We rig cable camera spans in football stadiums and fit each machine to one customer's ropes. We need a self-driven, two-rope cable camera with a three-axis stabilised head.

1. Site: two 8 mm fibre ropes, one 173 mm above the other, stand under tension between anchors 124 m apart. The lower one carries and the upper one steadies. Slopes reach 15 degrees. Magnetic marks lie in the lower rope.
2. Travel is 120 m at 10 m/s, reached within 3 s on the level. The site offers no haul line or supply cable.
3. From full speed down the steepest slope, in the wet, the machine must stop within 20 m of a stop command or lost radio link.
4. It must go onto and off the tensioned ropes without taking out a screw. Limits: 40 kg complete, 1,500 mm long, and 950 mm below the lower rope at any camera angle.
5. Payload is 7 kg: a 4K box camera of 150 x 112 x 124 mm with two 3/8-16 threads 48 mm apart, and a PL zoom of up to 80 mm on standard 15 mm rods.
6. Pan is endless at 180 deg/s, roll 45 degrees each way at 100 deg/s, and tilt 45 up and 120 down at 180 deg/s. An axis that reverses must not jolt the picture at full zoom.
7. One charge lasts 60 minutes of play.
8. It works outdoors in heavy rain.
9. It flies over people. Everything below the lower rope needs a second load path, good for ten times the weight it holds.
10. We take 40 a year. Works cost should stay below EUR 30,000 without camera, lens and transmitter, and tooling below EUR 5,000 in all.

---

**Grip on a wet rope**

I size the drive at the 40 kg limit. A 15 degree slope pulls back with 40 x 9.81 x sin 15 = 102 N. Reaching 10 m/s in 3 s takes 40 x 3.33 = 133 N. The hardest case is the stop. A lost link costs 0.2 s before the watchdog opens, or 2 m, so 18 m remain. That means 2.8 m/s², or 111 N on top of the slope's 102 N: 213 N at the rope.

The simplest trolley lets its own weight press the drive wheel on the rope. With a wet friction of 0.5, which I must still test, that gives 40 x 9.81 x cos 15 x 0.5 = 190 N. It fails, and a machine balanced on one wheel would rock. So I pinch the rope instead. A sheave on a lever presses it from below into a polyurethane tyre. The spring gives 283 N and sits 120 mm from the pivot, the sheave 60 mm, so the rope feels 566 N. Wet grip is then about 283 N.

The tyre's groove bottom runs at a radius of 46 mm. A spring-applied 10 N m brake on the wheel shaft therefore holds 10 / 0.046 = 217 N. That is above the 213 N needed and below the wet grip, so the wheel doesn't lock.

At 10 m/s the wheel turns at 2,080 rpm. A motor directly on the shaft would need 137 x 0.046 = 6.3 N m, half as much again as the motor gives. I take a 4.2 N m servo and a toothed belt. On 28 and 56 teeth it would pull 170 N, but run only 8.3 m/s at 36 V, near the end of a charge. On 28 and 45 teeth it runs 8.3 x 56/45 = 10.3 m/s there, and gives 4.2 x 45/28 / 0.046 = 147 N, or 137 N rated after losses. At the nominal 44.4 V it could run 12.7 m/s, so the controller holds it to 10. The motor flange has slots to tension the belt. The 17 mm shaft runs in two 6003 bearings and draws out on the brake side, so a worn tyre changes without splitting the frame.

**A long saddle**

The head weighs about 14 kg by estimate and hangs half a metre below the rope, which puts the whole machine's centre about 0.2 m below it. At the drive's peak of 273 N, the pitching moment is 55 N m. On a 300 mm wheelbase it would shift 182 N between the carrying sheaves, more than the 172 N each one bears at 35 kg, so one would lift. I set them 1,186 mm apart, where the shift is 46 N.

Each arm is two cheeks of 6.35 mm aluminium 6061-T6, 58 mm apart, 186 mm deep at the root and 46 mm at the tip. In the long outer window, which has no diagonal, a quarter of a sheave's load bends each chord: 43 N x 70 mm over 179 mm³ is 17 MPa. All four cheeks are one part, turned over for the other side. At the root an upper dowel sits in a reamed hole and the lower one in a slot, so their distance may vary.

Because the ropes are already tensioned, the frame is open underneath. It is lowered onto the track rope. Three gates and a keeper in each arm, the neck block with lever and head, and the upper guide then close it with twelve ball-lock pins. The pinch screw is backed off for this but stays in. No cable crosses under the rope.

**A head without backlash**

At 80 mm, a sensor 24 mm wide sees 2 x atan(12/80) = 17 degrees, or 0.0044 degrees per pixel across 3,840. A geared axis with 0.05 degrees of backlash would jump eleven pixels on reversal. All three axes are therefore direct drives: a hollow axle in two thin bearings, with the motor between them and a magnetic angle sensor behind.

A balanced head needs torque only to accelerate.
- Pan: 14 kg at a radius of about 0.2 m is 0.56 kg m². The 8 N m peak reaches 180 deg/s in about 0.2 s.
- Roll: about 0.3 kg m² against the same 8 N m.
- Tilt: about 0.1 kg m² against 5 N m. Its rated 1.5 N m also holds a 7 kg camera 22 mm out of balance, and the camera slides 25 mm each way to remove that error.

Roll carries the worst bearing load, because the cage hangs about 0.3 m ahead. Its moment of some 28 N m over bearings 43 mm apart puts about 650 N on the rear one and, with the weight added, 750 N on the front one, a fraction of the roughly 4 kN static rating of a 35 x 47 bearing.

Pan and roll share one motor, housing and end plate. The tilt housing is used again, unpowered, on the other side of the camera. This serves the cost limit: two joint sizes cover four places.

The beam and column start as open channels. The column has 4 mm walls and would twist under pan torque. As a channel its torsion constant is about (65 + 24) x 4³ / 3 = 1,900 mm⁴. Closed by a screwed cover it is about 4 x (60 x 37)² / 55 = 360,000 mm⁴. Even if the screwed seam loses much of that, the cover earns its weight. The yoke uses twin 19.05 mm tubes, 36 mm apart, bonded and pinned into milled blocks.

Four wire rope isolators of 60 N/mm carry about 16 kg, which gives 19.5 Hz. They filter above 28 Hz, and the drive wheel turns at 35 Hz at full speed.

**What forty a year allows**

A mould for a hood would use up the tooling budget, so hoods and sensor cover are printed in PA12. Plates are laser cut from stock thicknesses, then drilled and tapped. Blocks are milled and round parts turned. Windows get corner radii a cutter can follow. Bearings, motors, brake, pins and boards' parts are bought.

Two 22.2 V, 22 Ah packs in series hold 977 Wh. If 80 percent is usable and the head takes 160 W, 620 W remain for travel, brake and controls over an hour. The camera has its own two batteries, so video and camera supply cross no joint. Head power and data pass the endless pan axis through a slip ring, then run inside beam, column and yoke. The feed enters the pan joint from the side after a drip loop.

The frame is stacked on the drive-side plate: cheeks, sheaves, top block, motor and belt, then shaft and near side. Electronics, brake, batteries and hoods follow. On site the trolley goes onto the rope before neck and head. Three captive screws open the battery hood. Index plungers lock each head axis for balancing and carrying.

**Nothing may fall**

Two 14 kN tethers bridge the isolators. Two catches sit 1 mm under the pan saddle's rim. A 10 kN cord runs from the saddle through the arm and yoke to the camera. The neck hangs on two 36 kN pins, of which either can carry it. With the full payload about 19 kg hang there, and ten times that is 1.9 kN. Half of it bends each catch at its lock hole: 930 N x 16 mm over 213 mm³ is 70 MPa, against a yield of 276.

The electronics box would hang on its rubber mounts alone, the camera batteries on their latches and the lens shade on its clip. Two flanged retainers therefore hold the box to its plate, a strap runs round each battery, and a cord ties the shade to a lens rod. Ten times their weight is about 98 N on two M3 screws, 54 N on a strap good for 400 N, and 7 N on the cord.

**Check against the brief**

- Ropes and travel: met. With the trolley 60 m from midspan its buffers reach 60.7 m, and the anchor stands at 62 m.
- Speed: met at the nominal voltage, with 12.7 m/s; not shown at 36 V, near the end of a charge, with 10.3 m/s. Acceleration: met at the nominal voltage, 2.9 s at 40 kg on the rated 137 N before air drag, with a 273 N peak to cover the drag. With only 3% of speed in hand at 36 V, both are to be tested on nearly empty packs; if they fall short, the packs must cut off at a higher voltage.
- Stop: missed, for want of margin: 17.3 m of braking plus 2 m for a lost link is 19.3 m at 40 kg, or 17.0 m at the model's 37 kg. At 40 kg that leaves the brake 0.07 s to bite, less what the spinning parts add, so this is to be tested, together with the wet friction. That is too thin over people, so a second pinched tyre, with a spring-applied brake of its own, must be able to stop the machine alone without rubbing on the fibre rope; its force, its mass and the jolt when both brakes bite are to be worked out.
- Rigging: met, no screw comes out; the second tyre must go onto the rope the same way.
- Mass: missed. 35 kg estimated, but the model's volumes and listed weights add up to about 37 kg, with a camera and lens of 4.2 kg. The full 7 kg makes that 39.8 kg, still without the second brake and the new load path. The present brake alone weighs 1.6 kg, so the trolley must shed what they add; to be weighed with them. Length: met, 1,310 mm of 1,500 over the buffers. Depth: met, 572 mm to the tilt axis plus 276 mm to the shade's corner with the camera fully forward, 848 mm of 950.
- Payload, camera interfaces, axis ranges and rated speeds: met. The full 7 kg puts about 1 kN on the roll joint's front bearing, of its 4 kN; the camera screws sit 48 mm apart; the stops lie just past the ranges asked; and at 1 N m per ampere, 180 deg/s takes 3 V of the 48. The camera's closest pass is a battery's corner, about 4 mm under the beam's cover screws with the camera fully back, tilted down and rolled. Picture on reversal: to be tested.
- One hour's charge and heavy rain: to be tested.
- Second load path: met in static strength across the isolators, across the pan joint, from saddle to camera, and for the electronics box, camera batteries and lens shade; a drop onto the cord is to be tested. Met for the traction packs, 245 N on straps good for 400 N; to be worked out for hoods, covers and other screwed-on parts. Missed in the neck block, head plate and pan saddle, which are single pieces with nothing behind them. These three need a second load path round them, from the body plates to the cord, that leaves pan endless; its sizes are to be worked out.
- Works cost and tooling: not costed, and to be worked out before release. Shared joints, stock plate and printed hoods serve it.

Some weak spots remain. The drive's 273 N peak stays only 10 N below the wet grip, on an untested friction, so the controller cuts current when the measuring wheel shows slip. All braking passes through one tyre, which the second brake must end. The head axes have no brakes and swing free without power; the blow on their end stops is to be worked out. The buffers stand only 5 mm proud of the cheek tips, so they soften a slow touch, not a run-in. End buffers on the span must take that, in the 1.3 m left before each anchor; their stroke is to be worked out.

The second brake and the load path round the three single pieces aren't in the model that follows yet, and the end buffers belong to the span. I won't release the machine before all of these are in.

design.py (build123d, millimetres) builds the pieces and their assembly, and ends with product, the parts list, where each made piece names the folder of its shop programs. Its other words: bodies: what moves as one, the first standing still; joins: how the copies of a body hold; joints: a tree, each at 0 in the pose drawn; couples: gears, screws, belts and cables; followers: pushed along until they touch; springs: their two ends; cables: drawn only; order: each copy with the way it comes from, and how far; show: about six seconds of the product at work; stands: false if it is held, hung or bolted down; mounted: what a wall, door or bench holds; hosted: borne by the machine named in part_of; part_of: the larger machine; yearly: how many are made in a year; spec: the ratings, loads, sizes and flows of such a product; drives: what moves each axis; tools: tool points with their payload. Part 1 of 4:

FILE: design.py
"""Self-driven stadium cable camera: a truss trolley on two ropes, with a three-axis direct-drive head."""
import math
from collections import defaultdict, namedtuple
from functools import cache

from build123d import *


# Ropes. Heights on the trolley count from the track rope, x runs along it.
ROPE_Z = 748.5
ROPE_D = 8
UPPER_ROPE = 173  # both ropes run straight, without their sag
TRAVEL = 120000  # on a span of 124 m between its anchors
ROPE_LENGTH = 2600  # of the span, only the length round the trolley is drawn
GROOVE_R, GROOVE_FLARE = 4.3, 15

# The trolley is a saddle: all that closes it under the rope hangs on ball-lock pins
LOCK_PIN, LOCK_PIN_HOLE = 6.35, 6.5
GATE_GRIP, NECK_GRIP, GUIDE_GRIP = 71, 84, 34

# Stock plate and sheet
THICK_PLATE, PLATE, THIN_PLATE, SHEET, THIN_SHEET = 12.7, 6.35, 4.76, 3.04, 2.28

# Truss arms
ARM_GAP = 58
CHEEK_IN, CHEEK_OUT = ARM_GAP / 2, ARM_GAP / 2 + PLATE
ROOT_X, ROOT_TOP, ROOT_BOTTOM = 80, 71, -115
TIP, TIP_R = (627, 26), 23
CHORD, DIAGONAL, WINDOW_R = 13, 11, 7
BAYS = [(108, 168), (182, 286), (300, 395), (409, 550)]
DIAGONALS = [((100, -88), (175, 54)), ((175, -80), (293, 48))]
ARM_SPACERS = [(175, 59), (293, 54), (402, 50)]
GATES, GATE_TUBE, KEEPER = [(175, -86), (293, -61), (402, -37)], 57.5, (526, -11.5)
ROOT_SPACERS, ROOT_SCREWS = [(95, 56), (95, 14)], [(95, -28), (95, -98)]
ROOT_DOWELS = [(95, 35), (95, -63)]
DOWEL_SLOT = (8, 6.05)  # the lower dowel stands in a slot that points at the upper one, so their distance may scatter
SPACER_D = 12.7
SHEAVE_R, SHEAVE_D, SHEAVE_W = 28, 72, 22
CIRCLIP_GROOVE, CIRCLIP_W = 27.2, 1.3  # DIN 472 for a 26 bore
TIP_SHEAVE = (593, SHEAVE_R)
AXLE_D, AXLE_SEAT, SLEEVE_D = 10, 16, 14
SLEEVE = (ARM_GAP - AXLE_SEAT) / 2
NOSE, NOSE_H, NOSE_SCREWS = (638, TIP[1]), 28, [(0, -7), (0, 7)]
BUFFERS, BUFFER_D, BUFFER_H = [(-14, 0), (14, 0)], 25, 10
MARK_GAP, MARK_SENSOR, MARK_PITCH = 5, 40, 1  # the sensor's barrel has the fine thread M8 x 1 of IEC 60947-5-2

# Body
BODY_HALF, BODY_TOP, BODY_BOTTOM, BODY_KNEE = 105, 127, -134, -112
BODY_OUT = CHEEK_OUT + PLATE
BLOCK, NECK_HALF = 14, 84
TOP_SCREWS, NECK_PINS, NECK_PLAY = (-88, 0, 88), (-44, 44), 0.3
GUIDE_SHEAVE_R, GUIDE_SHEAVE_D = 23, 58
GUIDE = (25, UPPER_ROPE + GUIDE_SHEAVE_R)
GUIDE_R, GUIDE_W, FORK_GAP, FOOT_H = 30, 44, 24, 38
FORK_W = FORK_GAP + 2 * THIN_PLATE
GUIDE_PINS = [(-12, 27), (12, 27)]
FOOT_SCREWS = [(-11, 0), (11, 0)]
ANTENNA, ANTENNA_LENGTH = (-55, -20), 172
RADIO_SCREWS = [(-18, 0), (18, 0)]
LEAD_CLIP, CLIP_REACH, CLIP_W, CLIP_D, CLIP_TAB = (25, -24), 8, 10, 5, 2

# Travel drive
WHEEL_R, WHEEL_W, RIM_D = 50, 20, 82
TYRE_W, TYRE_GROOVE = 18, 4.1
WHEEL = (35, WHEEL_R)
BELT_PITCH, MOTOR_TEETH, WHEEL_TEETH, BELT_W, BELT_T, BELT_Y = 5, 28, 45, 15, 2, 19
BELT_CENTRES, BELT_TAKE_UP = 92.8, 2.5  # for a belt of 74 teeth
MOTOR = (WHEEL[0] - BELT_CENTRES, WHEEL_R)
MOTOR_D, MOTOR_L, MOTOR_SHAFT, MOTOR_PCD, MOTOR_PILOT = 76, 82, 12, 50, 30
MOTOR_Y = BODY_OUT + THIN_PLATE
FLANGE_SLOTS = [(x, y) for x in (-24, 24) for y in (-46, 46)]
SHAFT_D, BRAKE_SEAT, SHAFT_END = 17, 15, 66
CARRIER_Y, LOCATING_Y, CARRIER_SPIGOT, CARRIER_PCD = CHEEK_OUT - 6, 24, 42, 52
SHOULDER_Y = BELT_Y + BELT_W / 2 + 0.5
WHEEL_KEY_Y, BRAKE_KEY_Y, MOTOR_KEY_Y = 9, 55, 22
BRAKE_D, BRAKE_L, BRAKE_PCD, BRAKE_SPIGOT, BRAKE_Y = 103, 45, 90, 78, BODY_OUT + 4
LEVER_PIVOT, LEVER_H, SPRING_X, PINCH_SHEAVE_D = (95, -28), 18, -25, 52
LEVER_POST_SCREWS = (32, 56)
SPRING_D, SPRING_WIRE, SPRING_COILS, SPRING_FREE, SPRING_FITTED = 28, 4, 6, 66.5, 56
SPRING_TOP = LEVER_PIVOT[1] - LEVER_H / 2 + 3

# Measuring wheel
FEELER_PIVOT, FEELER_ANCHOR = ARM_SPACERS[2], (402, -24)
FEELER_R, FEELER_CORD = 24, 5
FEELER_GROOVE = 39.6  # stretches the O-ring by 4%, which is drawn at its free size
FEELER = (44, FEELER_R + ROPE_D / 2 - FEELER_PIVOT[1])
FEELER_POST, FEELER_HUB, FEELER_BLADE = (24, -6), AXLE_SEAT - 0.2, 4
FEELER_FACE = FEELER_HUB + 2
FEELER_STOP, FEELER_STOP_D, FEELER_STOP_L, FEELER_STOP_STUD = (FEELER_PIVOT[0], FEELER_PIVOT[1] - 17), 6, 25, 6
ENCODER_SCREWS = [(0, -9), (0, 9)]

# Hoods, batteries and electrics
HOOD_TOP, HOOD_BOTTOM, HOOD_WALL, HOOD_CORNER, HOOD_EDGE = 115, -120, 2.5, 12, 9
BATTERY_HOOD, DRIVE_HOOD, DRIVE_HOOD_RISE = 73, 95, 52
HOOD_SCREWS, HOOD_BOSS, HOOD_LEDGE = [(0, 107), (-70, -111), (70, -111)], 13, 7
FERRULE_D, FERRULE_SEAT, FERRULE_H = 6.4, 5, 10
PACK, PACK_X, PACK_FLOOR, PLUG_Z = (91, 200, 64), 51, -101, -80
TRAY_W, TRAY_H, TRAY_DEPTH, TRAY_BEND = 170, 165, 62, 3
TRAY_SIDE, TRAY_SIDE_H, TRAY_SIDE_DEPTH = PACK_X + PACK[0] / 2 + 0.3, 150, 40
TRAY_SCREWS = [(0, -70), (0, -20), (0, 14)]
STRAP_W, STRAP_T, STRAP_SCREWS, DIVIDER = 20, 1.5, [(0, -110.5), (0, 106.5)], 30
SOCKET_SCREWS, SOCKET_WINDOW = [(-22, 0), (22, 0)], (31, 19)
CONTACTOR, CONVERTER, FUSE = (-68, -38), (6, -27), (2, -80)
TERMINALS, TERMINAL_SCREWS, HEAD_FEED = (72, -16), [(-17, 0), (17, 0)], (20, -61)
CONTACTOR_SCREWS, CONVERTER_SCREWS, FUSE_SCREWS = [(0, -25), (0, 25)], [(-35, 0), (35, 0)], [(-28, 0), (28, 0)]
BRANCH_FUSES, BRANCH_FUSE_SCREWS = (-18, -58), [(-21, 0), (21, 0)]
LOOM_WINDOW, STOP_BUTTON, KEY_SWITCH = (69, -60), (-35, 50), (-35, 88)
CHOPPER, CHOPPER_SCREWS = (234, 10), [(-59, 0), (59, 0)]
BOX, BOX_W, BOX_H, BOX_DEPTH, BOX_WALL = (192, -15), 128, 130, 44, 4
FINS, FIN_PITCH, FIN_T, FIN_LENGTH = 5, 20, 4, 44
LID_SCREWS = [(x, y) for x in (-58, 58) for y in (-59, 59)]
GASKET, LID_GAP = 3, 2
BOBBINS, BOBBIN_H = [(x, y) for x in (-36, 44) for y in (-46, 16)], 8
BOX_RETAINERS, RETAINER_D, RETAINER_FLANGE = [(8, 0), (54, -20)], 8, 1
RETAINER_H = BOBBIN_H + SHEET + 0.5 + RETAINER_FLANGE
BOX_PLATE_SCREWS = [(135, -96), (270, -67)]
BOX_Y = -(CHEEK_OUT + SHEET + BOBBIN_H)
ENTRY, ENTRY_W, ENTRY_H, ENTRY_GRIP = (22, 42), 60, 20, 0.6
ENTRY_CABLES = {"head": 3, "loom": 5, "minus": 5, "motor encoder": 3, "U": 5, "radio": 3, "V": 5, "left mark": 3, "W": 5, "right mark": 3,
                "chopper plus": 5, "chopper minus": 5, "plus": 5, "rope encoder": 3}
ENTRY_HOLES = [(x, y) for x in range(-24, 25, 8) for y in (-5, 5)]
CONTROLLER, CONTROLLER_SCREWS = (20, -21), [(-22, 26), (22, -12)]
BOARD_T, BOARD_SPACER = 1.6, 4
CONTROL_BOARD, CONTROL_BOARD_SIZE = (-36, 0), (106, 42)
BOARD_PLUGS = {"loom": (-33, -15), "radio": (-35, 16), "head": (-21, 16), "rope encoder": (-7, 16), "left mark": (7, 16), "right mark": (21, 16), "controller": (35, 16)}
CONTROL_BOARD_SCREWS = [(x, y) for x in (-49, 49) for y in (-17, 17)]

# Neck
ISOLATOR_X, ISOLATOR_Y, ISOLATOR_H, ISOLATOR_L, ISOLATOR_SCREW = 72, 38, 34, 46, 18
ISOLATOR_BAR, ISOLATOR_BAR_SCREWS = 8, (-10, 10)
ISOLATOR_SCREWS = [side * ISOLATOR_Y + end * ISOLATOR_SCREW for side in (-1, 1) for end in (-1, 1)]
HANGER_TOP, HANGER_W = BODY_BOTTOM - ISOLATOR_BAR - ISOLATOR_H, 2 * ISOLATOR_Y + ISOLATOR_L
HANGER_X, HANGER_WEB, HANGER_FLANGE, HANGER_FOOT = 52, 13, 6, 60
HANGER_SCREWS = (-22, 22)
HEAD_PLATE_D, COLLAR_D = 152, 114
SLIP_RING_PCD, SLIP_RING_SEAL, PAN_OUTLET, BUSH_D = 31, 1.2, 300, 8
RECEIVER, RECEIVER_SCREWS = (34, 0), [(0, -51), (0, 51)]
TETHER_DROP, TETHER_BOW, TETHER_D = 88, 104, 5
CATCH_W, CATCH_BACK, CATCH_SCREW_R, CATCH_SCREWS = 28, 58, 65.5, (-7, 7)
CORD_D, CORD_EYE, CORD_BARREL = 3, 1.5, 20

# Direct-drive joints. z runs from the housing's front face to the cap.
Drive = namedtuple("Drive", "name stator stack air axle bearing bore screw output_pcd mount_pcd nose dome outlets")
LARGE = Drive("Large", stator=85, stack=26, air=53, axle=35, bearing=47, bore=16, screw=4, output_pcd=25.5, mount_pcd=66, nose=10, dome=84, outlets=(5, -5))
SMALL = Drive("Small", stator=69, stack=22, air=43, axle=25, bearing=37, bore=10, screw=3, output_pcd=17.5, mount_pcd=52, nose=8, dome=69, outlets=(0,))
LIP, RACE, WAVE, STACK_Z, WINDING, LEAD_ROOM = 1.5, 7, 2, 15, 5, 5
END_PLATE, CAP, CAP_FLANGE, CAP_SCREWS, PILOT = 4, 17, 2.5, 6, 2
OUTLET_D, OUTLET_Z = 5.5, 11
RING_BORE, RING_D, RING_H, ANGLE_SENSOR_R = 18, 28, 4, 13
THRUST_BORE, THRUST_GAP = RING_D + 2, 0.3
DRIVER_D, DRIVER_BORE, DRIVER_PCD, DRIVER_PLUG_R, DRIVER_NOTCH, LEAD_R = 64, 18, 57, 24.5, 6, 29.5

# Head: x forward, y to the camera's left, z as on the trolley
PAN, TILT = 42, 14
ROLL_RANGE, TILT_UP, TILT_DOWN, TILT_OUTLET = 45, 45, 120, -60
STOP_PIN, ROLL_STOP_R, TILT_STOP_R, TILT_STOP_DEPTH = 6, 23.5, 17, 11.2
PLUNGER_THREAD, PLUNGER_PIN, PLUNGER_STROKE, ROLL_LOCK_R, TILT_LOCK_R = 10, 4, 6, 42, 53
PAN_Z, AXIS_Z, TILT_X = -307, -572, 52
SADDLE_D, SADDLE_H, SADDLE_RIM_D, SADDLE_RIM = 74, 16, 90, 7
SADDLE_SCREWS = [(x, y) for x in (-26, 26) for y in (-9, 9)]
BEAM_SHIFT, CAMERA_SHIFT = 42, 50
BEAM_TOP, BEAM_H, BEAM_W, BEAM_FRONT = PAN_Z - 1 - SADDLE_H, 25, 46, 104
BEAM_BOSS, BEAM_BOSS_H, BEAM_HEEL, BEAM_FLOOR, BEAM_ROOM = 42, 13, 9, 6, 30
BEAM_COVER_SCREWS = [(x, y) for x in range(-180, 85, 44) for y in (-18.5, 18.5)]
COLUMN_X, COLUMN_T, COLUMN_DISC, COLUMN_COVER = -232, 16, 7, 25
COLUMN_TOP, COLUMN_TOP_R, COLUMN_WAIST, COLUMN_FOOT_R = 255, 28, 37, 49
BEAM_SCREWS = [(y, z) for y in (-13, 13) for z in (6, -27)]
BEAM_CABLE_Z, BEAM_CABLE_D = -16, 12
COLUMN_WALL, COLUMN_BOSS, COLUMN_EDGE, COLUMN_OUTLET = 4, 6, 8, 72
COLUMN_COVER_SCREWS = [(side * (COLUMN_WAIST - COLUMN_BOSS - (COLUMN_WAIST - COLUMN_TOP_R) * y / COLUMN_TOP), y) for side in (-1, 1) for y in range(62, 243, 45)]
COLUMN_COVER_SCREWS += [(0, COLUMN_TOP + COLUMN_TOP_R - COLUMN_BOSS)]
YOKE_X, YOKE_Y, YOKE_TUBES, YOKE_TUBE, TUBE_WALL = -216, 175, (-18, 18), 19.05, 1.5
YOKE_H, SOCKET, BOND = 62, 20, 0.15
TUBE_PIN, TUBE_PIN_L = 4, 26
HUB_HALF, HUB_T, HUB_FLOOR = 54, 30, 10
HUB_LID_SCREWS = [(-40, 0), (40, 0)]
CORNER_LEG, CORNER_W = 31, 26
MOUNT_Y, MOUNT_DISC, MOUNT_TAIL = 138, 5, 94
CABLE_HOLE_X = -112

# Cage: origin on the tilt axis
CAGE_TUBE, POST_X, POST_Y, POST_TOP, POST_BOTTOM = 15.875, 24, 124, 145, -170
TOP_BAR, BOTTOM_BAR, BAR_PITCH = 115, -92, 44
CLAMP_R, EAR, EAR_W, EAR_SCREW, SLIT = 13, 21, 16, 16, 1.5
TILT_HUB_H, TEE_H, TEE_LEG, TWIN_T = 32, 22, 32, 12
OPTIC_Y, OPTIC_Z = 10, 14
CAMERA_REAR, CAMERA_FRONT, CAMERA_W, CAMERA_H = -97, 53, 112, 124
CAMERA_SCREWS, CAMERA_TOP_SCREW, BRIDGE_FOOT = (-8, 40), -22, 8
CAMERA_SIDE_SCREWS = [(x, z) for x in (-79, -29) for z in (-30, 30)]
DECK_T, DECK_RECESS, DECK_REAR, DECK_FRONT, DECK_W = 8, 2, -92, 113, 76
DECK_Z = OPTIC_Z - CAMERA_H / 2 - DECK_T
BASE_CLAMP_Y, TWIN_SCREWS = 28, (-10, 10)
ROD_D, ROD_PITCH, ROD_DROP, ROD_LENGTH = 15, 60, 85, 100  # 15 mm lightweight rod standard
ROD_CLAMP_X, LENS_SUPPORT_X = 103, 147
LENS_D, LENS_L, LENS_FOOT, FILTER_D = 84, 150, 48, 77
LENS_RINGS = {"iris": (22, 12), "zoom": (46, 30), "focus": (108, 28)}
SHADE = (110, 84, 34)
SIDE_PLATE_REAR, SIDE_PLATE_FRONT, SIDE_PLATE_H = -161, -7, 96
DOCK_SCREWS, TRANSMITTER_SCREWS = [(-153, 40), (-153, -40), (-15, 0)], [(-132, -25), (-132, 25)]
SIDE_PLATE_T, DOCK_SEAT = THIN_PLATE, 4
HEAD_STRAPS, HEAD_STRAP_SCREWS = (-126, -46), [(0, -55.5), (0, 55.5)]
HEAD_STRAP_ENDS = [(x, y) for x in HEAD_STRAPS for _, y in HEAD_STRAP_SCREWS]
SENSOR_X, SENSOR_SIZE, SENSOR_SCREWS = -66, (40, 44), [(-16, -18), (16, 18)]
SENSOR_COVER_SCREWS = [(0, -30), (0, 30)]

# Metric screws: pitch and clearance hole
PITCH = {2.5: 0.45, 3: 0.5, 4: 0.7, 5: 0.8, 6: 1, 8: 1.25}
CLEAR = {2.5: 2.9, 3: 3.4, 4: 4.5, 5: 5.5, 6: 6.6}
BEARINGS = {6000: (10, 26, 8), 6003: (17, 35, 10), 6805: (25, 37, 7), 6807: (35, 47, 7)}

X, Y, Z = Vector(1, 0, 0), Vector(0, 1, 0), Vector(0, 0, 1)
UP, DOWN = (Align.CENTER, Align.CENTER, Align.MIN), (Align.CENTER, Align.CENTER, Align.MAX)


def housing_length(drive):
    return STACK_Z + drive.stack + WINDING + LEAD_ROOM


def cap_pcd(drive):
    return drive.stator + 6.5


HEAD_PLATE_Z = PAN_Z + housing_length(LARGE) + END_PLATE + CAP
HANGER_H = HANGER_TOP - HEAD_PLATE_Z - PLATE
PAN_LOCK_Z = BEAM_TOP + SADDLE_H - SADDLE_RIM / 2
REAR_BEARING, SLIP_RING_SHAFT = END_PLATE - LIP - WAVE - RACE, CAP + 11
CROSS_TUBE = YOKE_Y - CORNER_LEG - HUB_HALF + 2 * SOCKET
ARM_TUBE_START = YOKE_X + CORNER_LEG - SOCKET
ARM_TUBE = TILT_X - MOUNT_TAIL + SOCKET - ARM_TUBE_START
CAGE_BAR = 2 * (POST_Y - TEE_LEG + SOCKET)


# ---------------------------------------------------------------- Features that many pieces share

def at(x, y, z, axis=Z, across=None):
    """A place whose z points along axis."""
    return Location(Plane((x, y, z), across or (Y if abs(axis.X) > 0.9 else X), axis))


def on(points, z, axis=Z):
    return [at(x, y, z, axis) for x, y in points]


def ring(pcd, count, start=0, centre=(0, 0)):
    turns = [math.radians(start + k * 360 / count) for k in range(count)]
    return [(centre[0] + pcd / 2 * math.cos(t), centre[1] + pcd / 2 * math.sin(t)) for t in turns]


def about(centre, points):
    return [(centre[0] + x, centre[1] + y) for x, y in points]


def profile(*corners):
    """Half section of a round piece, from corners (diameter, z) or (diameter, z, chamfer)."""
    spots, points = [Vector(c[0] / 2, 0, c[1]) for c in corners], []
    for k, corner in enumerate(corners):
        beside = spots[k - 1], spots[(k + 1) % len(spots)]
        points += [spots[k] + (p - spots[k]).normalized() * corner[2] for p in beside] if len(corner) > 2 else [spots[k]]
    return Face(Wire.make_polygon(points))


def sink(places, *corners):
    """Cuts a round hollow below each place; corners are (diameter, depth), from the mouth down."""
    section = profile((0, 0), *[(d, -depth) for d, depth in corners], (0, -corners[-1][1]))
    with Locations(*places):
        add(Solid.revolve(section, 360, Axis.Z), mode=Mode.SUBTRACT)


def drill(places, d, depth, lead=0):
    sink(places, *([(d + 2 * lead, 0), (d, lead)] if lead else [(d, 0)]), (d, depth))


def countersink(places, screw, depth):
    drill(places, CLEAR[screw], depth, (2.24 * screw - CLEAR[screw]) / 2)


def tap(places, screw, depth, blind=True):
    core = screw - PITCH[screw]
    sink(places, (screw, 0), (screw, depth), *([(core, depth), (core, depth + 3 * PITCH[screw])] if blind else []))


def rod(place, d, length, mode=Mode.ADD):
    with Locations(place):
        Cylinder(d / 2, length, align=UP, mode=mode)


def slab(place, width, height, depth, r, mode=Mode.ADD):
    with BuildSketch(Plane(place)) as outline:
        RectangleRounded(width, height, r)
    extrude(outline.sketch, depth, mode=mode)


def lobes(a, ra, b, rb):
    """Outline round two circles and their common tangents."""
    way = math.atan2(b[1] - a[1], b[0] - a[0])
    spread = math.acos((ra - rb) / math.dist(a, b))
    touch = lambda c, r, side: (c[0] + r * math.cos(way + side * spread), c[1] + r * math.sin(way + side * spread))
    with BuildSketch() as outline:
        with BuildLine():
            Line(touch(a, ra, -1), touch(b, rb, -1))
            ThreePointArc(touch(b, rb, -1), touch(b, rb, 0), touch(b, rb, 1))
            Line(touch(b, rb, 1), touch(a, ra, 1))
            ThreePointArc(touch(a, ra, 1), touch(a, -ra, 0), touch(a, ra, -1))
        make_face()
    return outline.sketch


def rim(part, end=-1, axis=Axis.Z):
    """The outer edges of the top (or, with end 0, the bottom) face."""
    return part.faces().sort_by(axis)[end].outer_wire().edges()


def corners_near(sketch, *points):
    return [sketch.vertices().sort_by_distance((x, y, 0))[0] for x, y in points]


def hollow_corners(sketch):
    """The inside corners of an outline, which the cutter leaves round."""
    face = sketch.faces()[0]
    around = ring(0.4, 12, 7)
    return [v for v in sketch.vertices() if sum(face.is_inside((v.X + x, v.Y + y, 0)) for x, y in around) > 6]


def make_sleeve(bore, d, length, edge=0):
    with BuildPart() as part:
        edges = (edge,) if edge else ()
        revolve(profile((bore, 0, *edges), (d, 0, *edges), (d, length, *edges), (bore, length, *edges)), Axis.Z)
    return part.part


# ---------------------------------------------------------------- Arms

def make_arm_cheek():
    top = math.atan2(TIP[1] - ROOT_TOP, TIP[0] - ROOT_X) + math.asin(TIP_R / math.dist(TIP, (ROOT_X, ROOT_TOP)))
    bottom = math.atan2(TIP[1] - ROOT_BOTTOM, TIP[0] - ROOT_X) - math.asin(TIP_R / math.dist(TIP, (ROOT_X, ROOT_BOTTOM)))
    upper = (TIP[0] - TIP_R * math.sin(top), TIP[1] + TIP_R * math.cos(top))
    lower = (TIP[0] + TIP_R * math.sin(bottom), TIP[1] - TIP_R * math.cos(bottom))
    under_top = lambda x: (x, ROOT_TOP + (x - ROOT_X) * math.tan(top) - CHORD)
    over_bottom = lambda x: (x, ROOT_BOTTOM + (x - ROOT_X) * math.tan(bottom) + CHORD)
    with BuildSketch() as windows:
        for start, end in BAYS:
            Polygon(over_bottom(start), over_bottom(end), under_top(end), under_top(start), align=None)
        for a, b in DIAGONALS:
            add(lobes(a, DIAGONAL / 2, b, DIAGONAL / 2), mode=Mode.SUBTRACT)
        offset(amount=-WINDOW_R)
        offset(amount=WINDOW_R)
    with BuildPart() as part:
        with BuildSketch():
            with BuildLine():
                Polyline(upper, (ROOT_X, ROOT_TOP), (ROOT_X, ROOT_BOTTOM), lower)
                ThreePointArc(lower, (TIP[0] + TIP_R, TIP[1]), upper)
            make_face()
            add(windows.sketch, mode=Mode.SUBTRACT)
        extrude(amount=PLATE)
        drill(on(ARM_SPACERS + ROOT_SPACERS + [TIP_SHEAVE] + about(NOSE, NOSE_SCREWS), PLATE), CLEAR[5], PLATE)
        drill(on(GATES + [KEEPER], PLATE), LOCK_PIN_HOLE, PLATE, 0.3)
        tap(on(ROOT_SCREWS + BOX_PLATE_SCREWS + about(CHOPPER, CHOPPER_SCREWS), PLATE), 5, PLATE, blind=False)
        tap(on([FEELER_ANCHOR, FEELER_STOP], PLATE), 3, PLATE, blind=False)
        drill(on(ROOT_DOWELS[:1], PLATE), 6.03, PLATE, 0.3)
        with BuildSketch(), Locations(ROOT_DOWELS[1]):
            SlotOverall(*DOWEL_SLOT, rotation=90)
        extrude(amount=PLATE, mode=Mode.SUBTRACT)
        chamfer(part.edges(Select.LAST).group_by(Axis.Z)[-1], 0.3)
    return part.part


def make_spacer():
    with BuildPart() as part:
        revolve(profile((0, 0), (SPACER_D, 0, 0.4), (SPACER_D, ARM_GAP, 0.4), (0, ARM_GAP)), Axis.Z)
        tap([at(0, 0, ARM_GAP), at(0, 0, 0, -Z)], 5, 14)
    return part.part


def make_sheave_axle():
    seat = AXLE_D - 0.03  # slip fit in two 6000 bearings
    with BuildPart() as part:
        revolve(profile((0, 0), (SLEEVE_D, 0, 0.4), (SLEEVE_D, SLEEVE), (seat, SLEEVE), (seat, ARM_GAP - 0.1, 0.5), (0, ARM_GAP - 0.1)), Axis.Z)
        tap([at(0, 0, ARM_GAP - 0.1), at(0, 0, 0, -Z)], 5, 14)
    return part.part


def make_axle_sleeve():
    return make_sleeve(AXLE_D + 0.1, SLEEVE_D, SLEEVE, 0.3)


def make_roller_collar():
    return make_sleeve(AXLE_D + 0.1, SLEEVE_D, (FORK_GAP - AXLE_SEAT) / 2, 0.3)


def rope_groove(pitch_r, r=GROOVE_R):
    """Section of the groove for the 8 mm rope, whose centre runs at pitch_r."""
    centre, mouth = pitch_r - ROPE_D / 2 + r, 12
    with BuildSketch(Plane.XZ) as groove:
        add(lobes((centre, 0), r, (centre + mouth, 0), r + mouth * math.sin(math.radians(GROOVE_FLARE))))
    return groove.sketch


def sheave(pitch_r, d):
    """Its two bearings lie between a shoulder and a circlip, which hold them when heat eases the press fit."""
    half, seat, clip = SHEAVE_W / 2, BEARINGS[6000][1] - 0.01, AXLE_SEAT / 2
    with BuildPart() as part:
        revolve(profile((23, -half), (d, -half, 1), (d, half, 1), (seat, half, 0.3), (seat, clip + CIRCLIP_W), (CIRCLIP_GROOVE, clip + CIRCLIP_W), (CIRCLIP_GROOVE, clip),
                        (seat, clip), (seat, -clip), (23, -clip)), Axis.Z)
        revolve(rope_groove(pitch_r), Axis.Z, mode=Mode.SUBTRACT)
    return part.part


def make_sheave():
    """Its groove is 12 deep, and the keeper pin lets the rope fall only 4 out of it."""
    return sheave(SHEAVE_R, SHEAVE_D)


def make_guide_sheave():
    """Its flanges pass 2 over the guide foot, which shuts the upper rope in the groove."""
    return sheave(GUIDE_SHEAVE_R, GUIDE_SHEAVE_D)


def make_pinch_sheave():
    """With the tyre it closes round the rope, but for 2."""
    return sheave(SHEAVE_R, PINCH_SHEAVE_D)


def make_nose_block():
    """Closes an arm's tip, and carries its buffers and the sensor for the rope's marks; z along the rope."""
    with BuildPart() as part:
        slab(at(0, 0, -BLOCK / 2), ARM_GAP, NOSE_H, BLOCK, 2)
        tap(on(BUFFERS, BLOCK / 2), 6, BLOCK, blind=False)
        tap([at(0, NOSE_H / 2, 0, Y)], 8, NOSE_H, blind=False)
        tap([at(side * CHEEK_IN, y, 0, side * X) for side in (-1, 1) for _, y in NOSE_SCREWS], 5, 12)
    return part.part


# ---------------------------------------------------------------- Body

BLOCK_SCREWS = [(x, BODY_TOP - BLOCK / 2) for x in TOP_SCREWS]
NECK_HOLES = [(x, BODY_BOTTOM + BLOCK / 2) for x in NECK_PINS]
PLUGS = [(-PACK_X, PLUG_Z), (PACK_X, PLUG_Z)]
STRAP_ENDS = [end for x, _ in PLUGS for end in about((x, 0), STRAP_SCREWS)]
SOCKET_MOUNTS = [mount for plug in PLUGS for mount in about(plug, SOCKET_SCREWS)]


def body_plate(outside, way):
    """What both body plates share; outside is the z of the face that takes the screw heads."""
    with BuildPart() as part:
        with BuildSketch() as outline:
            half = [(NECK_HALF, BODY_BOTTOM + NECK_PLAY), (BODY_HALF, BODY_KNEE), (BODY_HALF, BODY_TOP)]
            Polygon(*half, *[(-x, y) for x, y in half[::-1]], align=None)
            fillet(outline.vertices(), 5)
        extrude(amount=PLATE)
        countersink(on(BLOCK_SCREWS + [(side * x, y) for side in (-1, 1) for x, y in ROOT_SPACERS + ROOT_SCREWS], outside, way), 5, PLATE)
        drill(on(NECK_HOLES, PLATE), LOCK_PIN_HOLE, PLATE, 0.3)
        drill(on([(side * x, y) for side in (-1, 1) for x, y in ROOT_DOWELS], PLATE - outside, -way), 5.98, PLATE, 0.3)
        tap(on(HOOD_SCREWS, PLATE), 4, PLATE, blind=False)
    return part.part


def make_battery_side_plate():
    with BuildPart() as part:
        add(body_plate(PLATE, Z))
        drill(on([WHEEL], 0, -Z), CARRIER_SPIGOT, PLATE, 0.5)
        countersink(on(ring(CARRIER_PCD, 3, 90, WHEEL), PLATE), 4, PLATE)
        tap(on(TRAY_SCREWS, PLATE), 5, PLATE, blind=False)
        for plug in PLUGS:
            slab(at(*plug, 0), *SOCKET_WINDOW, PLATE, 4, Mode.SUBTRACT)
        tap(on(SOCKET_MOUNTS, PLATE), 3, PLATE, blind=False)
        tap(on(STRAP_ENDS, PLATE), 4, PLATE, blind=False)
    return part.part


def make_drive_side_plate():
    with BuildPart() as part:
        add(body_plate(0, -Z))
        slab(at(*MOTOR, 0), 56, 52, PLATE, 4, Mode.SUBTRACT)
        slab(at(*LOOM_WINDOW, 0), 20, 44, PLATE, 4, Mode.SUBTRACT)
        slab(at(*PLUGS[0], 0), 26, 18, PLATE, 4, Mode.SUBTRACT)
        drill(on([WHEEL], PLATE), BRAKE_SPIGOT, PLATE, 0.5)
        tap(on(about(MOTOR, FLANGE_SLOTS) + ring(BRAKE_PCD, 3, 30, WHEEL), PLATE), 5, PLATE, blind=False)
        tap(on(ring(BRAKE_PCD, 3, 90, WHEEL) + about(CONTACTOR, CONTACTOR_SCREWS) + about(CONVERTER, CONVERTER_SCREWS) + about(FUSE, FUSE_SCREWS)
               + about(TERMINALS, TERMINAL_SCREWS) + about(BRANCH_FUSES, BRANCH_FUSE_SCREWS), PLATE), 4, PLATE, blind=False)
        drill(on([HEAD_FEED], PLATE), BUSH_D, PLATE)
    return part.part


def make_top_block():
    with BuildPart() as part:
        slab(at(0, 0, 0), 2 * BODY_HALF - 6, 2 * CHEEK_OUT, BLOCK, 2)
        tap([at(x, side * CHEEK_OUT, BLOCK / 2, side * Y) for side in (-1, 1) for x in TOP_SCREWS], 5, 12)
        sink(on(about((GUIDE[0], 0), FOOT_SCREWS), 0, -Z), (11, 0), (11, 6), (CLEAR[6], 6), (CLEAR[6], BLOCK))
        drill(on([ANTENNA], BLOCK), 6.6, BLOCK)
        drill(on(about(ANTENNA, RADIO_SCREWS), BLOCK), CLEAR[3], BLOCK)
        tap(on([LEAD_CLIP], 0, -Z), 4, 8)
    return part.part


def make_neck_block():
    """Slides up between the body plates with the head and the pinch lever on it, and hangs on two ball-lock pins."""
    width = 2 * CHEEK_OUT - NECK_PLAY
    with BuildPart() as part:
        slab(at(0, 0, 0), 2 * NECK_HALF, width, BLOCK, 2)
        chamfer(rim(part), 1)
        drill([at(x, -width / 2, BLOCK / 2, -Y) for x in NECK_PINS], LOCK_PIN_HOLE, width, 0.5)
        tap(on([(side * ISOLATOR_X, y) for side in (-1, 1) for y in ISOLATOR_BAR_SCREWS], BLOCK), 5, BLOCK, blind=False)
        drill([at(x, 0, BLOCK) for x in LEVER_POST_SCREWS], CLEAR[6], BLOCK)
        sink([at(0, 0, BLOCK)], (17, 0), (16, 0.5), (16, BLOCK - 0.5), (17, BLOCK))
        tap([at(SPRING_X, 0, BLOCK)], 8, BLOCK, blind=False)
        tap([at(side * NECK_HALF, 0, BLOCK / 2, side * X) for side in (-1, 1)], 8, 14)
    return part.part


def make_guide_foot():
    """The guide's cheeks are set over it from above, once the upper rope lies on it."""
    width = FORK_GAP - 0.2
    with BuildPart() as part:
        slab(at(0, FOOT_H / 2, -width / 2), GUIDE_W, FOOT_H, width, 3)
        drill(on(GUIDE_PINS, width / 2), LOCK_PIN_HOLE, width, 0.5)
        tap([at(x, 0, 0, -Y) for x, _ in FOOT_SCREWS], 6, 14)
    return part.part


def make_guide_cheek():
    rise = GUIDE[1] - BODY_TOP
    with BuildPart() as part:
        with BuildSketch() as outline:
            Rectangle(GUIDE_W, rise, align=(Align.CENTER, Align.MIN))
            with Locations((0, rise)):
                Circle(GUIDE_R)
            fillet(outline.vertices().filter_by(lambda v: v.Y < rise - 1), 3)
        extrude(amount=THIN_PLATE)
        drill(on(GUIDE_PINS, THIN_PLATE), LOCK_PIN_HOLE, THIN_PLATE, 0.3)
        drill([at(0, rise, THIN_PLATE)], AXLE_D, THIN_PLATE, 0.3)
    return part.part


def make_roller_pin():
    seat, length = AXLE_D - 0.03, FORK_W - 0.3
    with BuildPart() as part:
        revolve(profile((0, -length), (seat, -length, 0.5), (seat, 0), (15, 0), (15, 3, 0.8), (0, 3)), Axis.Z)
        tap([at(0, 0, -length, -Z)], 5, 13)
    return part.part


# ---------------------------------------------------------------- Travel drive

def key_seat(z, shaft, width, length):
    """Seat for a DIN 6885 A key, on the +x side of a shaft."""
    with BuildSketch(Plane((shaft / 2 - width / 2 - 0.5, 0, z), Z, X)) as seat:
        SlotOverall(length, width)
    return seat.sketch


def keyway(bore, width):
    """DIN 6885 keyway through a hub."""
    Box(bore / 2 + width / 2 - 0.2, width, 200, align=(Align.MIN, Align.CENTER, Align.CENTER), mode=Mode.SUBTRACT)


def make_drive_shaft():
    """With its near end screw out it draws out behind the brake carrier, and the wheel drops out of the body for a change of tyre."""
    start, end = 0.3 - LOCATING_Y - BEARINGS[6003][2], CARRIER_Y + BEARINGS[6003][2] - 0.3
    slip, seat, stub = SHAFT_D - 0.02, SHAFT_D + 0.01, BRAKE_SEAT - 0.02
    with BuildPart() as part:
        revolve(profile((0, start), (slip, start, 0.6), (slip, SHOULDER_Y), (22, SHOULDER_Y, 0.3), (22, CARRIER_Y, 0.3), (seat, CARRIER_Y),
                        (seat, end, 0.6), (stub, end), (stub, SHAFT_END, 0.6), (0, SHAFT_END)), Axis.Z)
        extrude(key_seat(WHEEL_KEY_Y, SHAFT_D, 5, 32), 5, mode=Mode.SUBTRACT)
        extrude(key_seat(BRAKE_KEY_Y, BRAKE_SEAT, 5, 16), 5, mode=Mode.SUBTRACT)
        tap([at(0, 0, SHAFT_END), at(0, 0, start, -Z)], 5, 12)
    return part.part


def make_shaft_sleeve():
    return make_sleeve(SHAFT_D, 22, LOCATING_Y - WHEEL_W / 2, 0.3)


def make_bearing_carrier():
    _, d, width = BEARINGS[6003]
    inner, outer, seat, spigot = CARRIER_Y - LOCATING_Y, CHEEK_OUT - LOCATING_Y, d - 0.02, CARRIER_SPIGOT - 0.04
    with BuildPart() as part:
        revolve(profile((seat, 0, 0.5), (d + 10, 0, 0.5), (d + 10, inner), (62, inner, 0.5), (62, outer), (spigot, outer), (spigot, outer + 4, 0.5),
                        (d - 4, outer + 4), (d - 4, width), (seat, width)), Axis.Z)
        tap(on(ring(CARRIER_PCD, 3, 90), outer), 4, outer - inner, blind=False)
    return part.part


def make_brake_carrier():
    """Holds the floating bearing. It comes off outward, and the shaft follows through its bore in the plate."""
    _, d, width = BEARINGS[6003]
    inner, outer, face, spigot = CHEEK_OUT - CARRIER_Y, BODY_OUT - CARRIER_Y, BRAKE_Y - CARRIER_Y, BRAKE_SPIGOT - 0.06
    with BuildPart() as part:
        revolve(profile((d + 0.01, 0, 0.5), (d + 11, 0, 0.5), (d + 11, inner), (spigot, inner, 0.5), (spigot, outer), (BRAKE_D, outer, 0.4), (BRAKE_D, face, 0.4),
                        (d - 4, face), (d - 4, width + 0.5), (d + 0.01, width + 0.5)), Axis.Z)
        countersink(on(ring(BRAKE_PCD, 3, 90), face), 4, face - outer)
        drill(on(ring(BRAKE_PCD, 3, 30), face), CLEAR[5], face - outer)
    return part.part


def make_drive_wheel():
    half = WHEEL_W / 2
    with BuildPart() as part:
        revolve(profile((SHAFT_D, -half, 0.5), (RIM_D + 4, -half, 0.3), (RIM_D + 4, -TYRE_W / 2), (RIM_D - 0.1, -TYRE_W / 2), (RIM_D - 0.1, half, 0.8), (SHAFT_D, half, 0.5)), Axis.Z)
        drill(on(ring(52, 6, 30), half), 16, WHEEL_W)
        keyway(SHAFT_D, 5)
    return part.part


def make_tyre():
    """Its half-round groove beds the rope over its whole width."""
    half, d = TYRE_W / 2, 2 * WHEEL_R
    with BuildPart() as part:
        revolve(profile((RIM_D, -half), (d, -half), (d, half), (RIM_D, half)), Axis.Z)
        revolve(rope_groove(WHEEL_R, TYRE_GROOVE), Axis.Z, mode=Mode.SUBTRACT)
    return part.part


def make_motor_flange():
    """Its slots tension the belt."""
    with BuildPart() as part:
        with BuildSketch():
            RectangleRounded(70, 110, 8)
            Circle(MOTOR_PILOT / 2 + 0.15, mode=Mode.SUBTRACT)
            with Locations(*FLANGE_SLOTS):
                SlotCenterToCenter(2 * BELT_TAKE_UP, CLEAR[5], mode=Mode.SUBTRACT)
        extrude(amount=THIN_PLATE)
        drill(on(ring(MOTOR_PCD, 4, 45), THIN_PLATE), CLEAR[5], THIN_PLATE)
    return part.part


def make_lever_post():
    (x, z), eye, foot = LEVER_PIVOT, 11, BODY_BOTTOM + BLOCK
    heel, toe = LEVER_POST_SCREWS[0] - 8, LEVER_POST_SCREWS[1] + 8
    with BuildPart() as part:
        with BuildSketch() as outline:
            with BuildLine():
                Polyline((x - eye, z), (x - eye, z - 20), (heel, foot + 18), (heel, foot), (toe, foot), (x + eye, z - 34), (x + eye, z))
                ThreePointArc((x + eye, z), (x, z + eye), (x - eye, z))
            make_face()
            fillet(outline.vertices().filter_by(lambda v: foot + 1 < v.Y < z - 1), 10)
        extrude(amount=THICK_PLATE)
        drill(on([LEVER_PIVOT], THICK_PLATE), AXLE_D + 0.03, THICK_PLATE, 0.3)
        tap([at(screw, foot, THICK_PLATE / 2, -Y) for screw in LEVER_POST_SCREWS], 6, 14)
    return part.part


def make_pinch_lever():
    """Doubles the spring's 283 N, and presses the rope into the tyre with a sheave."""
    roller, tail = WHEEL[0] - LEVER_PIVOT[0], SPRING_X - LEVER_PIVOT[0]
    with BuildPart() as part:
        with BuildSketch():
            with Locations((tail, 0)):
                Rectangle(9 - tail, FORK_W, align=(Align.MIN, Align.CENTER))
                Circle(FORK_W / 2)
            with Locations((roller, 0)):
                RectangleRounded(PINCH_SHEAVE_D + 10, FORK_GAP, 4, mode=Mode.SUBTRACT)
            RectangleRounded(34, THICK_PLATE + 0.8, 4, mode=Mode.SUBTRACT)
        extrude(amount=LEVER_H / 2, both=True)
        drill([at(x, FORK_W / 2, 0, Y) for x in (0, roller)], AXLE_D, FORK_W, 0.3)
        drill([at(tail, 0, -LEVER_H / 2, -Z)], SPRING_D + 0.5, 3)
    return part.part


def make_pinch_spring():
    return make_sleeve(SPRING_D - 2 * SPRING_WIRE, SPRING_D, SPRING_FITTED)


def make_spring_seat():
    """Rides on the adjusting screw; backed off 12, it slackens the spring, so that the neck can be pinned or unpinned and the parked tyre takes no flat."""
    with BuildPart() as part:
        revolve(profile((0, -8), (SPRING_D, -8, 0.5), (SPRING_D, 0), (18, 0), (18, 30, 2), (0, 30)), Axis.Z)
        drill([at(0, 0, -8, -Z)], 8.2, 4)
    return part.part


def make_feeler_arm():
    with BuildPart() as part:
        with BuildSketch(Plane.XY.offset(FEELER_FACE)):
            add(lobes((0, 0), 10, FEELER, 14))
        extrude(amount=-FEELER_BLADE)
        rod(at(0, 0, 0), 18, FEELER_HUB)
        sink([at(0, 0, FEELER_FACE)], (15, 0), (15, 2), (AXLE_D + 0.03, 2), (AXLE_D + 0.03, FEELER_FACE - 0.3), (AXLE_D + 0.63, FEELER_FACE))
        drill([at(*FEELER, FEELER_FACE)], 9, FEELER_BLADE)
        countersink(on(about(FEELER, ENCODER_SCREWS), FEELER_FACE - FEELER_BLADE, -Z), 3, FEELER_BLADE)
        tap([at(*FEELER_POST, FEELER_FACE)], 3, FEELER_BLADE, blind=False)
    return part.part


def make_measuring_wheel():
    root = FEELER_GROOVE
    with BuildPart() as part:
        revolve(profile((6, -4.5, 0.3), (root + 5, -4.5, 0.3), (root + 5, -2.5), (root, -2.5), (root, 2.5), (root + 5, 2.5), (root + 5, 4.5, 0.3),
                        (16, 4.5), (16, 12, 0.5), (6, 12, 0.3)), Axis.Z)
        tap([at(8, 0, 8.5, X)], 3, 8, blind=False)
    return part.part


# ---------------------------------------------------------------- Hoods, tray and electronics box

def hood_form(depth, inset, rise):
    """A hood's outer form or, with an inset, its room; rise slants the underside."""
    with BuildPart() as part:
        with BuildSketch(Plane.YZ):
            Polygon((HOOD_BOTTOM + inset, 0), (HOOD_TOP - inset, 0), (HOOD_TOP - inset, depth - inset), (HOOD_BOTTOM + inset + rise, depth - inset), align=None)
        extrude(amount=BODY_HALF - inset, both=True)
        fillet(part.edges().filter_by(lambda e: 1 < e.center().Z < depth - inset - 1), HOOD_CORNER - inset)
        fillet(rim(part), HOOD_EDGE - inset)
    return part.part


def hood(depth, rise=0, ledge=None):
    with BuildPart() as room:
        add(hood_form(depth, HOOD_WALL, rise))
        if ledge:
            extrude(ledge, FERRULE_SEAT, mode=Mode.SUBTRACT)
        for place in on(HOOD_SCREWS, 0):
            rod(place, HOOD_BOSS, depth, Mode.SUBTRACT)
    with BuildPart() as part:
        add(hood_form(depth, 0, rise))
        add(room.part, mode=Mode.SUBTRACT)
        sink(on(HOOD_SCREWS, depth), (9.4, 0), (9.4, depth - FERRULE_SEAT), (FERRULE_D + 0.2, depth - FERRULE_SEAT), (FERRULE_D + 0.2, depth))
    return part.part


def make_battery_hood():
    with BuildPart() as part:
        add(hood(BATTERY_HOOD))
        for x in (-46, 46):
            with BuildSketch(Plane(at(x, (HOOD_TOP + HOOD_BOTTOM) / 2, BATTERY_HOOD))):
                RectangleRounded(62, 190, 10)
            extrude(amount=1.5, taper=45)
    return part.part


def hood_rim():
    """The band with which the drive hood lies on its gasket."""
    with BuildSketch() as band:
        with Locations((0, (HOOD_TOP + HOOD_BOTTOM) / 2)):
            for inset, mode in (0, Mode.ADD), (HOOD_LEDGE, Mode.SUBTRACT):
                RectangleRounded(2 * (BODY_HALF - inset), HOOD_TOP - HOOD_BOTTOM - 2 * inset, HOOD_CORNER - inset, mode=mode)
        with Locations(*HOOD_SCREWS):
            Circle(HOOD_BOSS / 2)
            Circle(FERRULE_D / 2 + 0.1, mode=Mode.SUBTRACT)
    return band.sketch


def make_drive_hood():
    """Air comes in through the slots in its underside, which also drain it, and leaves by louvres that open downward."""
    louvres = [(y, DRIVE_HOOD) for y in range(16, 87, 14)]
    with BuildPart() as part:
        add(hood(DRIVE_HOOD, DRIVE_HOOD_RISE, hood_rim()))
        split(bisect_by=Plane.XY.offset(LID_GAP))
        with BuildSketch(Plane.XZ.offset(-HOOD_BOTTOM)):
            with Locations((0, FERRULE_SEAT + 20.5)), GridLocations(10, 0, 11, 1):
                SlotOverall(40, 3, rotation=90)
        extrude(amount=-32, mode=Mode.SUBTRACT)
        for section, half, mode in ([(0, 0), (10, 0), (0, 6)], 30, Mode.ADD), ([(0, -HOOD_WALL), (6, -HOOD_WALL), (6, 0), (0, 3.6)], 28, Mode.SUBTRACT):
            with BuildSketch(Plane.YZ.offset(-MOTOR[0])), Locations(*louvres):
                Polygon(*section, align=None)
            extrude(amount=half, both=True, mode=mode)
        drill(on([STOP_BUTTON, KEY_SWITCH], DRIVE_HOOD), 22.4, HOOD_WALL)  # 22 mm panel holes of IEC 60947-5-1
    return part.part


def make_hood_gasket():
    with BuildPart() as part:
        extrude(hood_rim(), GASKET)
    return part.part


def tray_cutouts():
    with BuildSketch() as cutouts:
        with Locations(*TRAY_SCREWS):
            Circle(CLEAR[5] / 2)
        with Locations(*PLUGS):
            RectangleRounded(*SOCKET_WINDOW, 4)
        with Locations((-45, 0), (45, 0)):
            RectangleRounded(50, 112, 10)
    return cutouts.sketch


def make_battery_tray():
    t, floor = THIN_SHEET, PACK_FLOOR
    with BuildPart() as part:
        with BuildSketch(Plane.YZ) as section:
            Polygon((floor - t, 0), (floor + TRAY_H, 0), (floor + TRAY_H, t), (floor, t), (floor, TRAY_DEPTH), (floor - t, TRAY_DEPTH), align=None)
            fillet(corners_near(section, (floor, t)), TRAY_BEND)
            fillet(corners_near(section, (floor - t, 0)), TRAY_BEND + t)
        extrude(amount=TRAY_W / 2, both=True)
        with BuildSketch(Plane.XZ.offset(-floor - TRAY_H)) as section:
            half = [(TRAY_SIDE + t, 0), (TRAY_SIDE + t, TRAY_SIDE_DEPTH), (TRAY_SIDE, TRAY_SIDE_DEPTH), (TRAY_SIDE, t)]
            Polygon(*half, *[(-x, y) for x, y in half[::-1]], align=None)
            fillet(corners_near(section, (-TRAY_SIDE, t), (TRAY_SIDE, t)), TRAY_BEND)
            fillet(corners_near(section, (-TRAY_SIDE - t, 0), (TRAY_SIDE + t, 0)), TRAY_BEND + t)
        extrude(amount=TRAY_SIDE_H)
        extrude(tray_cutouts(), t, mode=Mode.SUBTRACT)
    return part.part


def make_box_plate():
    with BuildPart() as part:
        with BuildSketch() as outline:
            Polygon((110, -108), (302, -67), (302, 62), (110, 69), align=None)
            fillet(outline.vertices(), 6)
        extrude(amount=SHEET)
        slab(at(*about(BOX, [ENTRY])[0], 0), ENTRY_W + 4, ENTRY_H + 4, SHEET, 5, Mode.SUBTRACT)
        drill(on(ARM_SPACERS[:2] + BOX_PLATE_SCREWS, SHEET), CLEAR[5], SHEET)
        drill(on(GATES[:2], SHEET), 8.5, SHEET)
        countersink(on(about(BOX, BOBBINS), 0, -Z), 3, SHEET)
        drill(on(about(BOX, BOX_RETAINERS), SHEET), RETAINER_D + 2, SHEET)
    return part.part


def make_box_retainer():
    """Its flange stands 0.5 behind the box plate, and keeps the box there if the rubber mounts tear."""
    under = RETAINER_H - RETAINER_FLANGE
    with BuildPart() as part:
        revolve(profile((CLEAR[3], 0), (RETAINER_D, 0, 0.3), (RETAINER_D, under), (14, under, 0.3), (14, RETAINER_H, 0.3), (CLEAR[3], RETAINER_H)), Axis.Z)
    return part.part


BOARD_FRAME = Pos(*CONTROL_BOARD, BOX_WALL) * Rot(0, 0, -90)


def box_room():
    with BuildSketch() as room:
        Rectangle(BOX_W - 2 * BOX_WALL, BOX_H - 2 * BOX_WALL)
        with Locations(*LID_SCREWS):
            Circle(5, mode=Mode.SUBTRACT)
        fillet(room.vertices().filter_by(lambda v: abs(v.X) > BOX_W / 2 - BOX_WALL - 0.01 or abs(v.Y) > BOX_H / 2 - BOX_WALL - 0.01), 7.5)
    return room.sketch


def make_electronics_box():
    """Its fins cool the speed controller."""
    with BuildPart() as part:
        with BuildSketch() as outline:
            RectangleRounded(BOX_W, BOX_H, 6)
            with Locations((BOX_W / 2, 7)), GridLocations(0, FIN_PITCH, 1, FINS):
                SlotOverall(2 * FIN_LENGTH, FIN_T)
            fillet(outline.vertices().filter_by(lambda v: abs(v.X - BOX_W / 2) < 0.01 and abs(v.Y) < BOX_H / 2 - 8), 7)
        extrude(amount=BOX_DEPTH)
        with BuildSketch(Plane.XY.offset(BOX_WALL)):
            add(box_room())
        extrude(amount=BOX_DEPTH, mode=Mode.SUBTRACT)
        slab(at(*ENTRY, 0), ENTRY_W, ENTRY_H, BOX_WALL, 5, Mode.SUBTRACT)
        tap(on(LID_SCREWS, BOX_DEPTH), 3, 8)
        tap(on(BOBBINS + BOX_RETAINERS, BOX_WALL), 3, BOX_WALL, blind=False)
        tap([BOARD_FRAME * Pos(*p) for p in CONTROL_BOARD_SCREWS], 2.5, BOX_WALL, blind=False)
        drill(on(about(CONTROLLER, CONTROLLER_SCREWS), BOX_WALL), CLEAR[3], BOX_WALL)
    return part.part


def make_box_lid():
    with BuildPart() as part:
        slab(at(0, 0, 0), BOX_W, BOX_H, THIN_SHEET, 6)
        drill(on(LID_SCREWS, THIN_SHEET), CLEAR[3], THIN_SHEET)
    return part.part


def make_box_gasket():
    with BuildPart() as part:
        slab(at(0, 0, 0), BOX_W, BOX_H, GASKET, 6)
        extrude(box_room(), GASKET, mode=Mode.SUBTRACT)
        drill(on(LID_SCREWS, GASKET), 5, GASKET)
    return part.part


def make_entry_seal():
    with BuildPart() as part:
        slab(at(0, 0, 0), ENTRY_W + 14, ENTRY_H + 14, 2, 6)
        for place, d in zip(on(ENTRY_HOLES, 2), ENTRY_CABLES.values()):
            drill([place], d - ENTRY_GRIP, 2)
    return part.part


def make_control_board():
    with BuildPart() as part:
        slab(at(0, 0, 0), *CONTROL_BOARD_SIZE, BOARD_T, 3)
        drill(on(CONTROL_BOARD_SCREWS, BOARD_T), 2.7, BOARD_T)
    return part.part


# ---------------------------------------------------------------- Neck

def make_isolator_bar():
    """Sets two isolators wide apart across the rope; x along it."""
    with BuildPart() as part:
        slab(at(0, 0, 0), HANGER_W, 16, ISOLATOR_BAR, 3)
        countersink([at(x, 0, ISOLATOR_BAR) for x in ISOLATOR_SCREWS], 4, ISOLATOR_BAR)
        drill([at(x, 0, ISOLATOR_BAR) for x in ISOLATOR_BAR_SCREWS], CLEAR[5], ISOLATOR_BAR)
    return part.part

def make_hanger():
    """y up from its top face, z outward from the inner face of its web."""
    reach = ISOLATOR_X - HANGER_X
    with BuildPart() as part:
        with BuildSketch() as outline:
            half = [(HANGER_FOOT / 2, -HANGER_H), (HANGER_W / 2, -HANGER_FLANGE - 4), (HANGER_W / 2, 0)]
            Polygon(*half, *[(-x, y) for x, y in half[::-1]], align=None)
            fillet(outline.vertices(), 2)
            with Locations((-18, -22), (18, -22)):
                RectangleRounded(24, 16, 7, mode=Mode.SUBTRACT)
        extrude(amount=reach + 7)
        with Locations((0, -HANGER_FLANGE, HANGER_WEB)):
            Box(2 * HANGER_W, HANGER_H, reach, align=(Align.CENTER, Align.MAX, Align.MIN), mode=Mode.SUBTRACT)
        drill([at(x, 0, reach, Y) for x in ISOLATOR_SCREWS], CLEAR[4], HANGER_FLANGE)
        tap([at(x, -HANGER_H, HANGER_WEB / 2, -Y) for x in HANGER_SCREWS], 5, 12)
        tap([at(0, BODY_BOTTOM + BLOCK / 2 - TETHER_DROP - HANGER_TOP, HANGER_WEB)], 8, HANGER_WEB, blind=False)
    return part.part


HANGER_FEET = [(side * (HANGER_X + HANGER_WEB / 2), y) for side in (-1, 1) for y in HANGER_SCREWS]
CATCH_TOPS = [(x, side * CATCH_SCREW_R) for side in (-1, 1) for x in CATCH_SCREWS]


def make_head_plate():
    with BuildPart() as part:
        rod(at(0, 0, 0), HEAD_PLATE_D, PLATE)
        sink([at(0, 0, PLATE)], (24, 0), (24, SLIP_RING_SEAL), (20, SLIP_RING_SEAL), (20, PLATE))
        drill(on(HANGER_FEET + CATCH_TOPS, PLATE), CLEAR[5], PLATE)
        countersink(on(ring(cap_pcd(LARGE), CAP_SCREWS, 30), PLATE), 3, PLATE)
        tap(on(ring(SLIP_RING_PCD, 3, 60) + about(RECEIVER, RECEIVER_SCREWS), PLATE), 3, PLATE, blind=False)
    return part.part


def make_pan_catch():
    """Hooks 1 under the saddle's rim, and takes the head if the pan joint lets go; x from the pan axis, y up from the head plate."""
    collar, inner, hook = COLLAR_D / 2 + 1, LARGE.stator / 2 + 7.5, SADDLE_D / 2 + 1.5
    heel = 2 * CATCH_SCREW_R - collar
    tooth, end = BEAM_TOP + SADDLE_H - SADDLE_RIM - 1 - HEAD_PLATE_Z, BEAM_TOP + 1.5 - HEAD_PLATE_Z
    with BuildPart() as part:
        with BuildSketch() as outline:
            Polygon((collar, 0), (collar, -10), (inner, -18), (inner, tooth), (hook, tooth), (hook, end), (CATCH_BACK, end), (CATCH_BACK, -64), (heel, -18), (heel, 0), align=None)
            fillet(hollow_corners(outline), 3.5)
        extrude(amount=CATCH_W / 2, both=True)
        tap([at(CATCH_SCREW_R, 0, z, Y) for z in CATCH_SCREWS], 5, 12)
        tap([at(CATCH_BACK, PAN_LOCK_Z - HEAD_PLATE_Z, 0, X)], 8, PLUNGER_THREAD, blind=False)
    return part.part


# ---------------------------------------------------------------- Direct-drive joints

def output_screws(drive):
    return ring(drive.output_pcd, 4, 45)


def output_dowel(drive):
    return drive.output_pcd / 2, 0


def housing(drive):
    """The bearings are pressed on the axle only; their outer rings slide into their seats."""
    length, body, flange, seat = housing_length(drive), drive.stator + 6, drive.stator + 13, drive.bearing + 0.01
    with BuildPart() as part:
        revolve(profile((drive.bearing - 3, 0), (body, 0, 1), (body, length - 14.5), (flange, length - 11), (flange, length, 0.4),
                        (drive.stator + 0.04, length, 0.5), (drive.stator + 0.04, STACK_Z), (drive.stator - 2, STACK_Z), (drive.stator - 2, LIP + RACE),
                        (seat, LIP + RACE, 0.4), (seat, LIP), (drive.bearing - 3, LIP)), Axis.Z)
        tap(on(ring(cap_pcd(drive), CAP_SCREWS, 30), length), 3, 9)
        tap(on(ring(drive.mount_pcd, 4, 45), 0, -Z), 4, LIP + RACE, blind=False)
    return part.part


def end_plate(drive, thrust_stop=False):
    """z = 0 lies on the housing's rim. A wave spring under its lip preloads both bearings."""
    flange, seat, inner = drive.stator + 13, drive.bearing + 0.01, REAR_BEARING
    lip, under = drive.bearing - 3, END_PLATE - LIP
    bore = [(THRUST_BORE, END_PLATE), (THRUST_BORE, under + THRUST_GAP), (lip, under + THRUST_GAP)] if thrust_stop else [(lip, END_PLATE)]
    with BuildPart() as part:
        revolve(profile((seat, inner, 0.4), (drive.bearing + 5, inner, 0.3), (drive.bearing + 5, -1.5), (drive.stator, -1.5, 0.3), (drive.stator, 0), (flange, 0, 0.4),
                        (flange, END_PLATE, 0.4), *bore, (lip, under), (seat, under)), Axis.Z)
        drill(on(ring(cap_pcd(drive), CAP_SCREWS, 30), END_PLATE), CLEAR[3], END_PLATE)
        drill([at(0, -LEAD_R, END_PLATE)], OUTLET_D, END_PLATE + 1.5)
        tap(on(ring(DRIVER_PCD, 4, 45), END_PLATE), 2.5, END_PLATE + 1.5, blind=False)
    return part.part
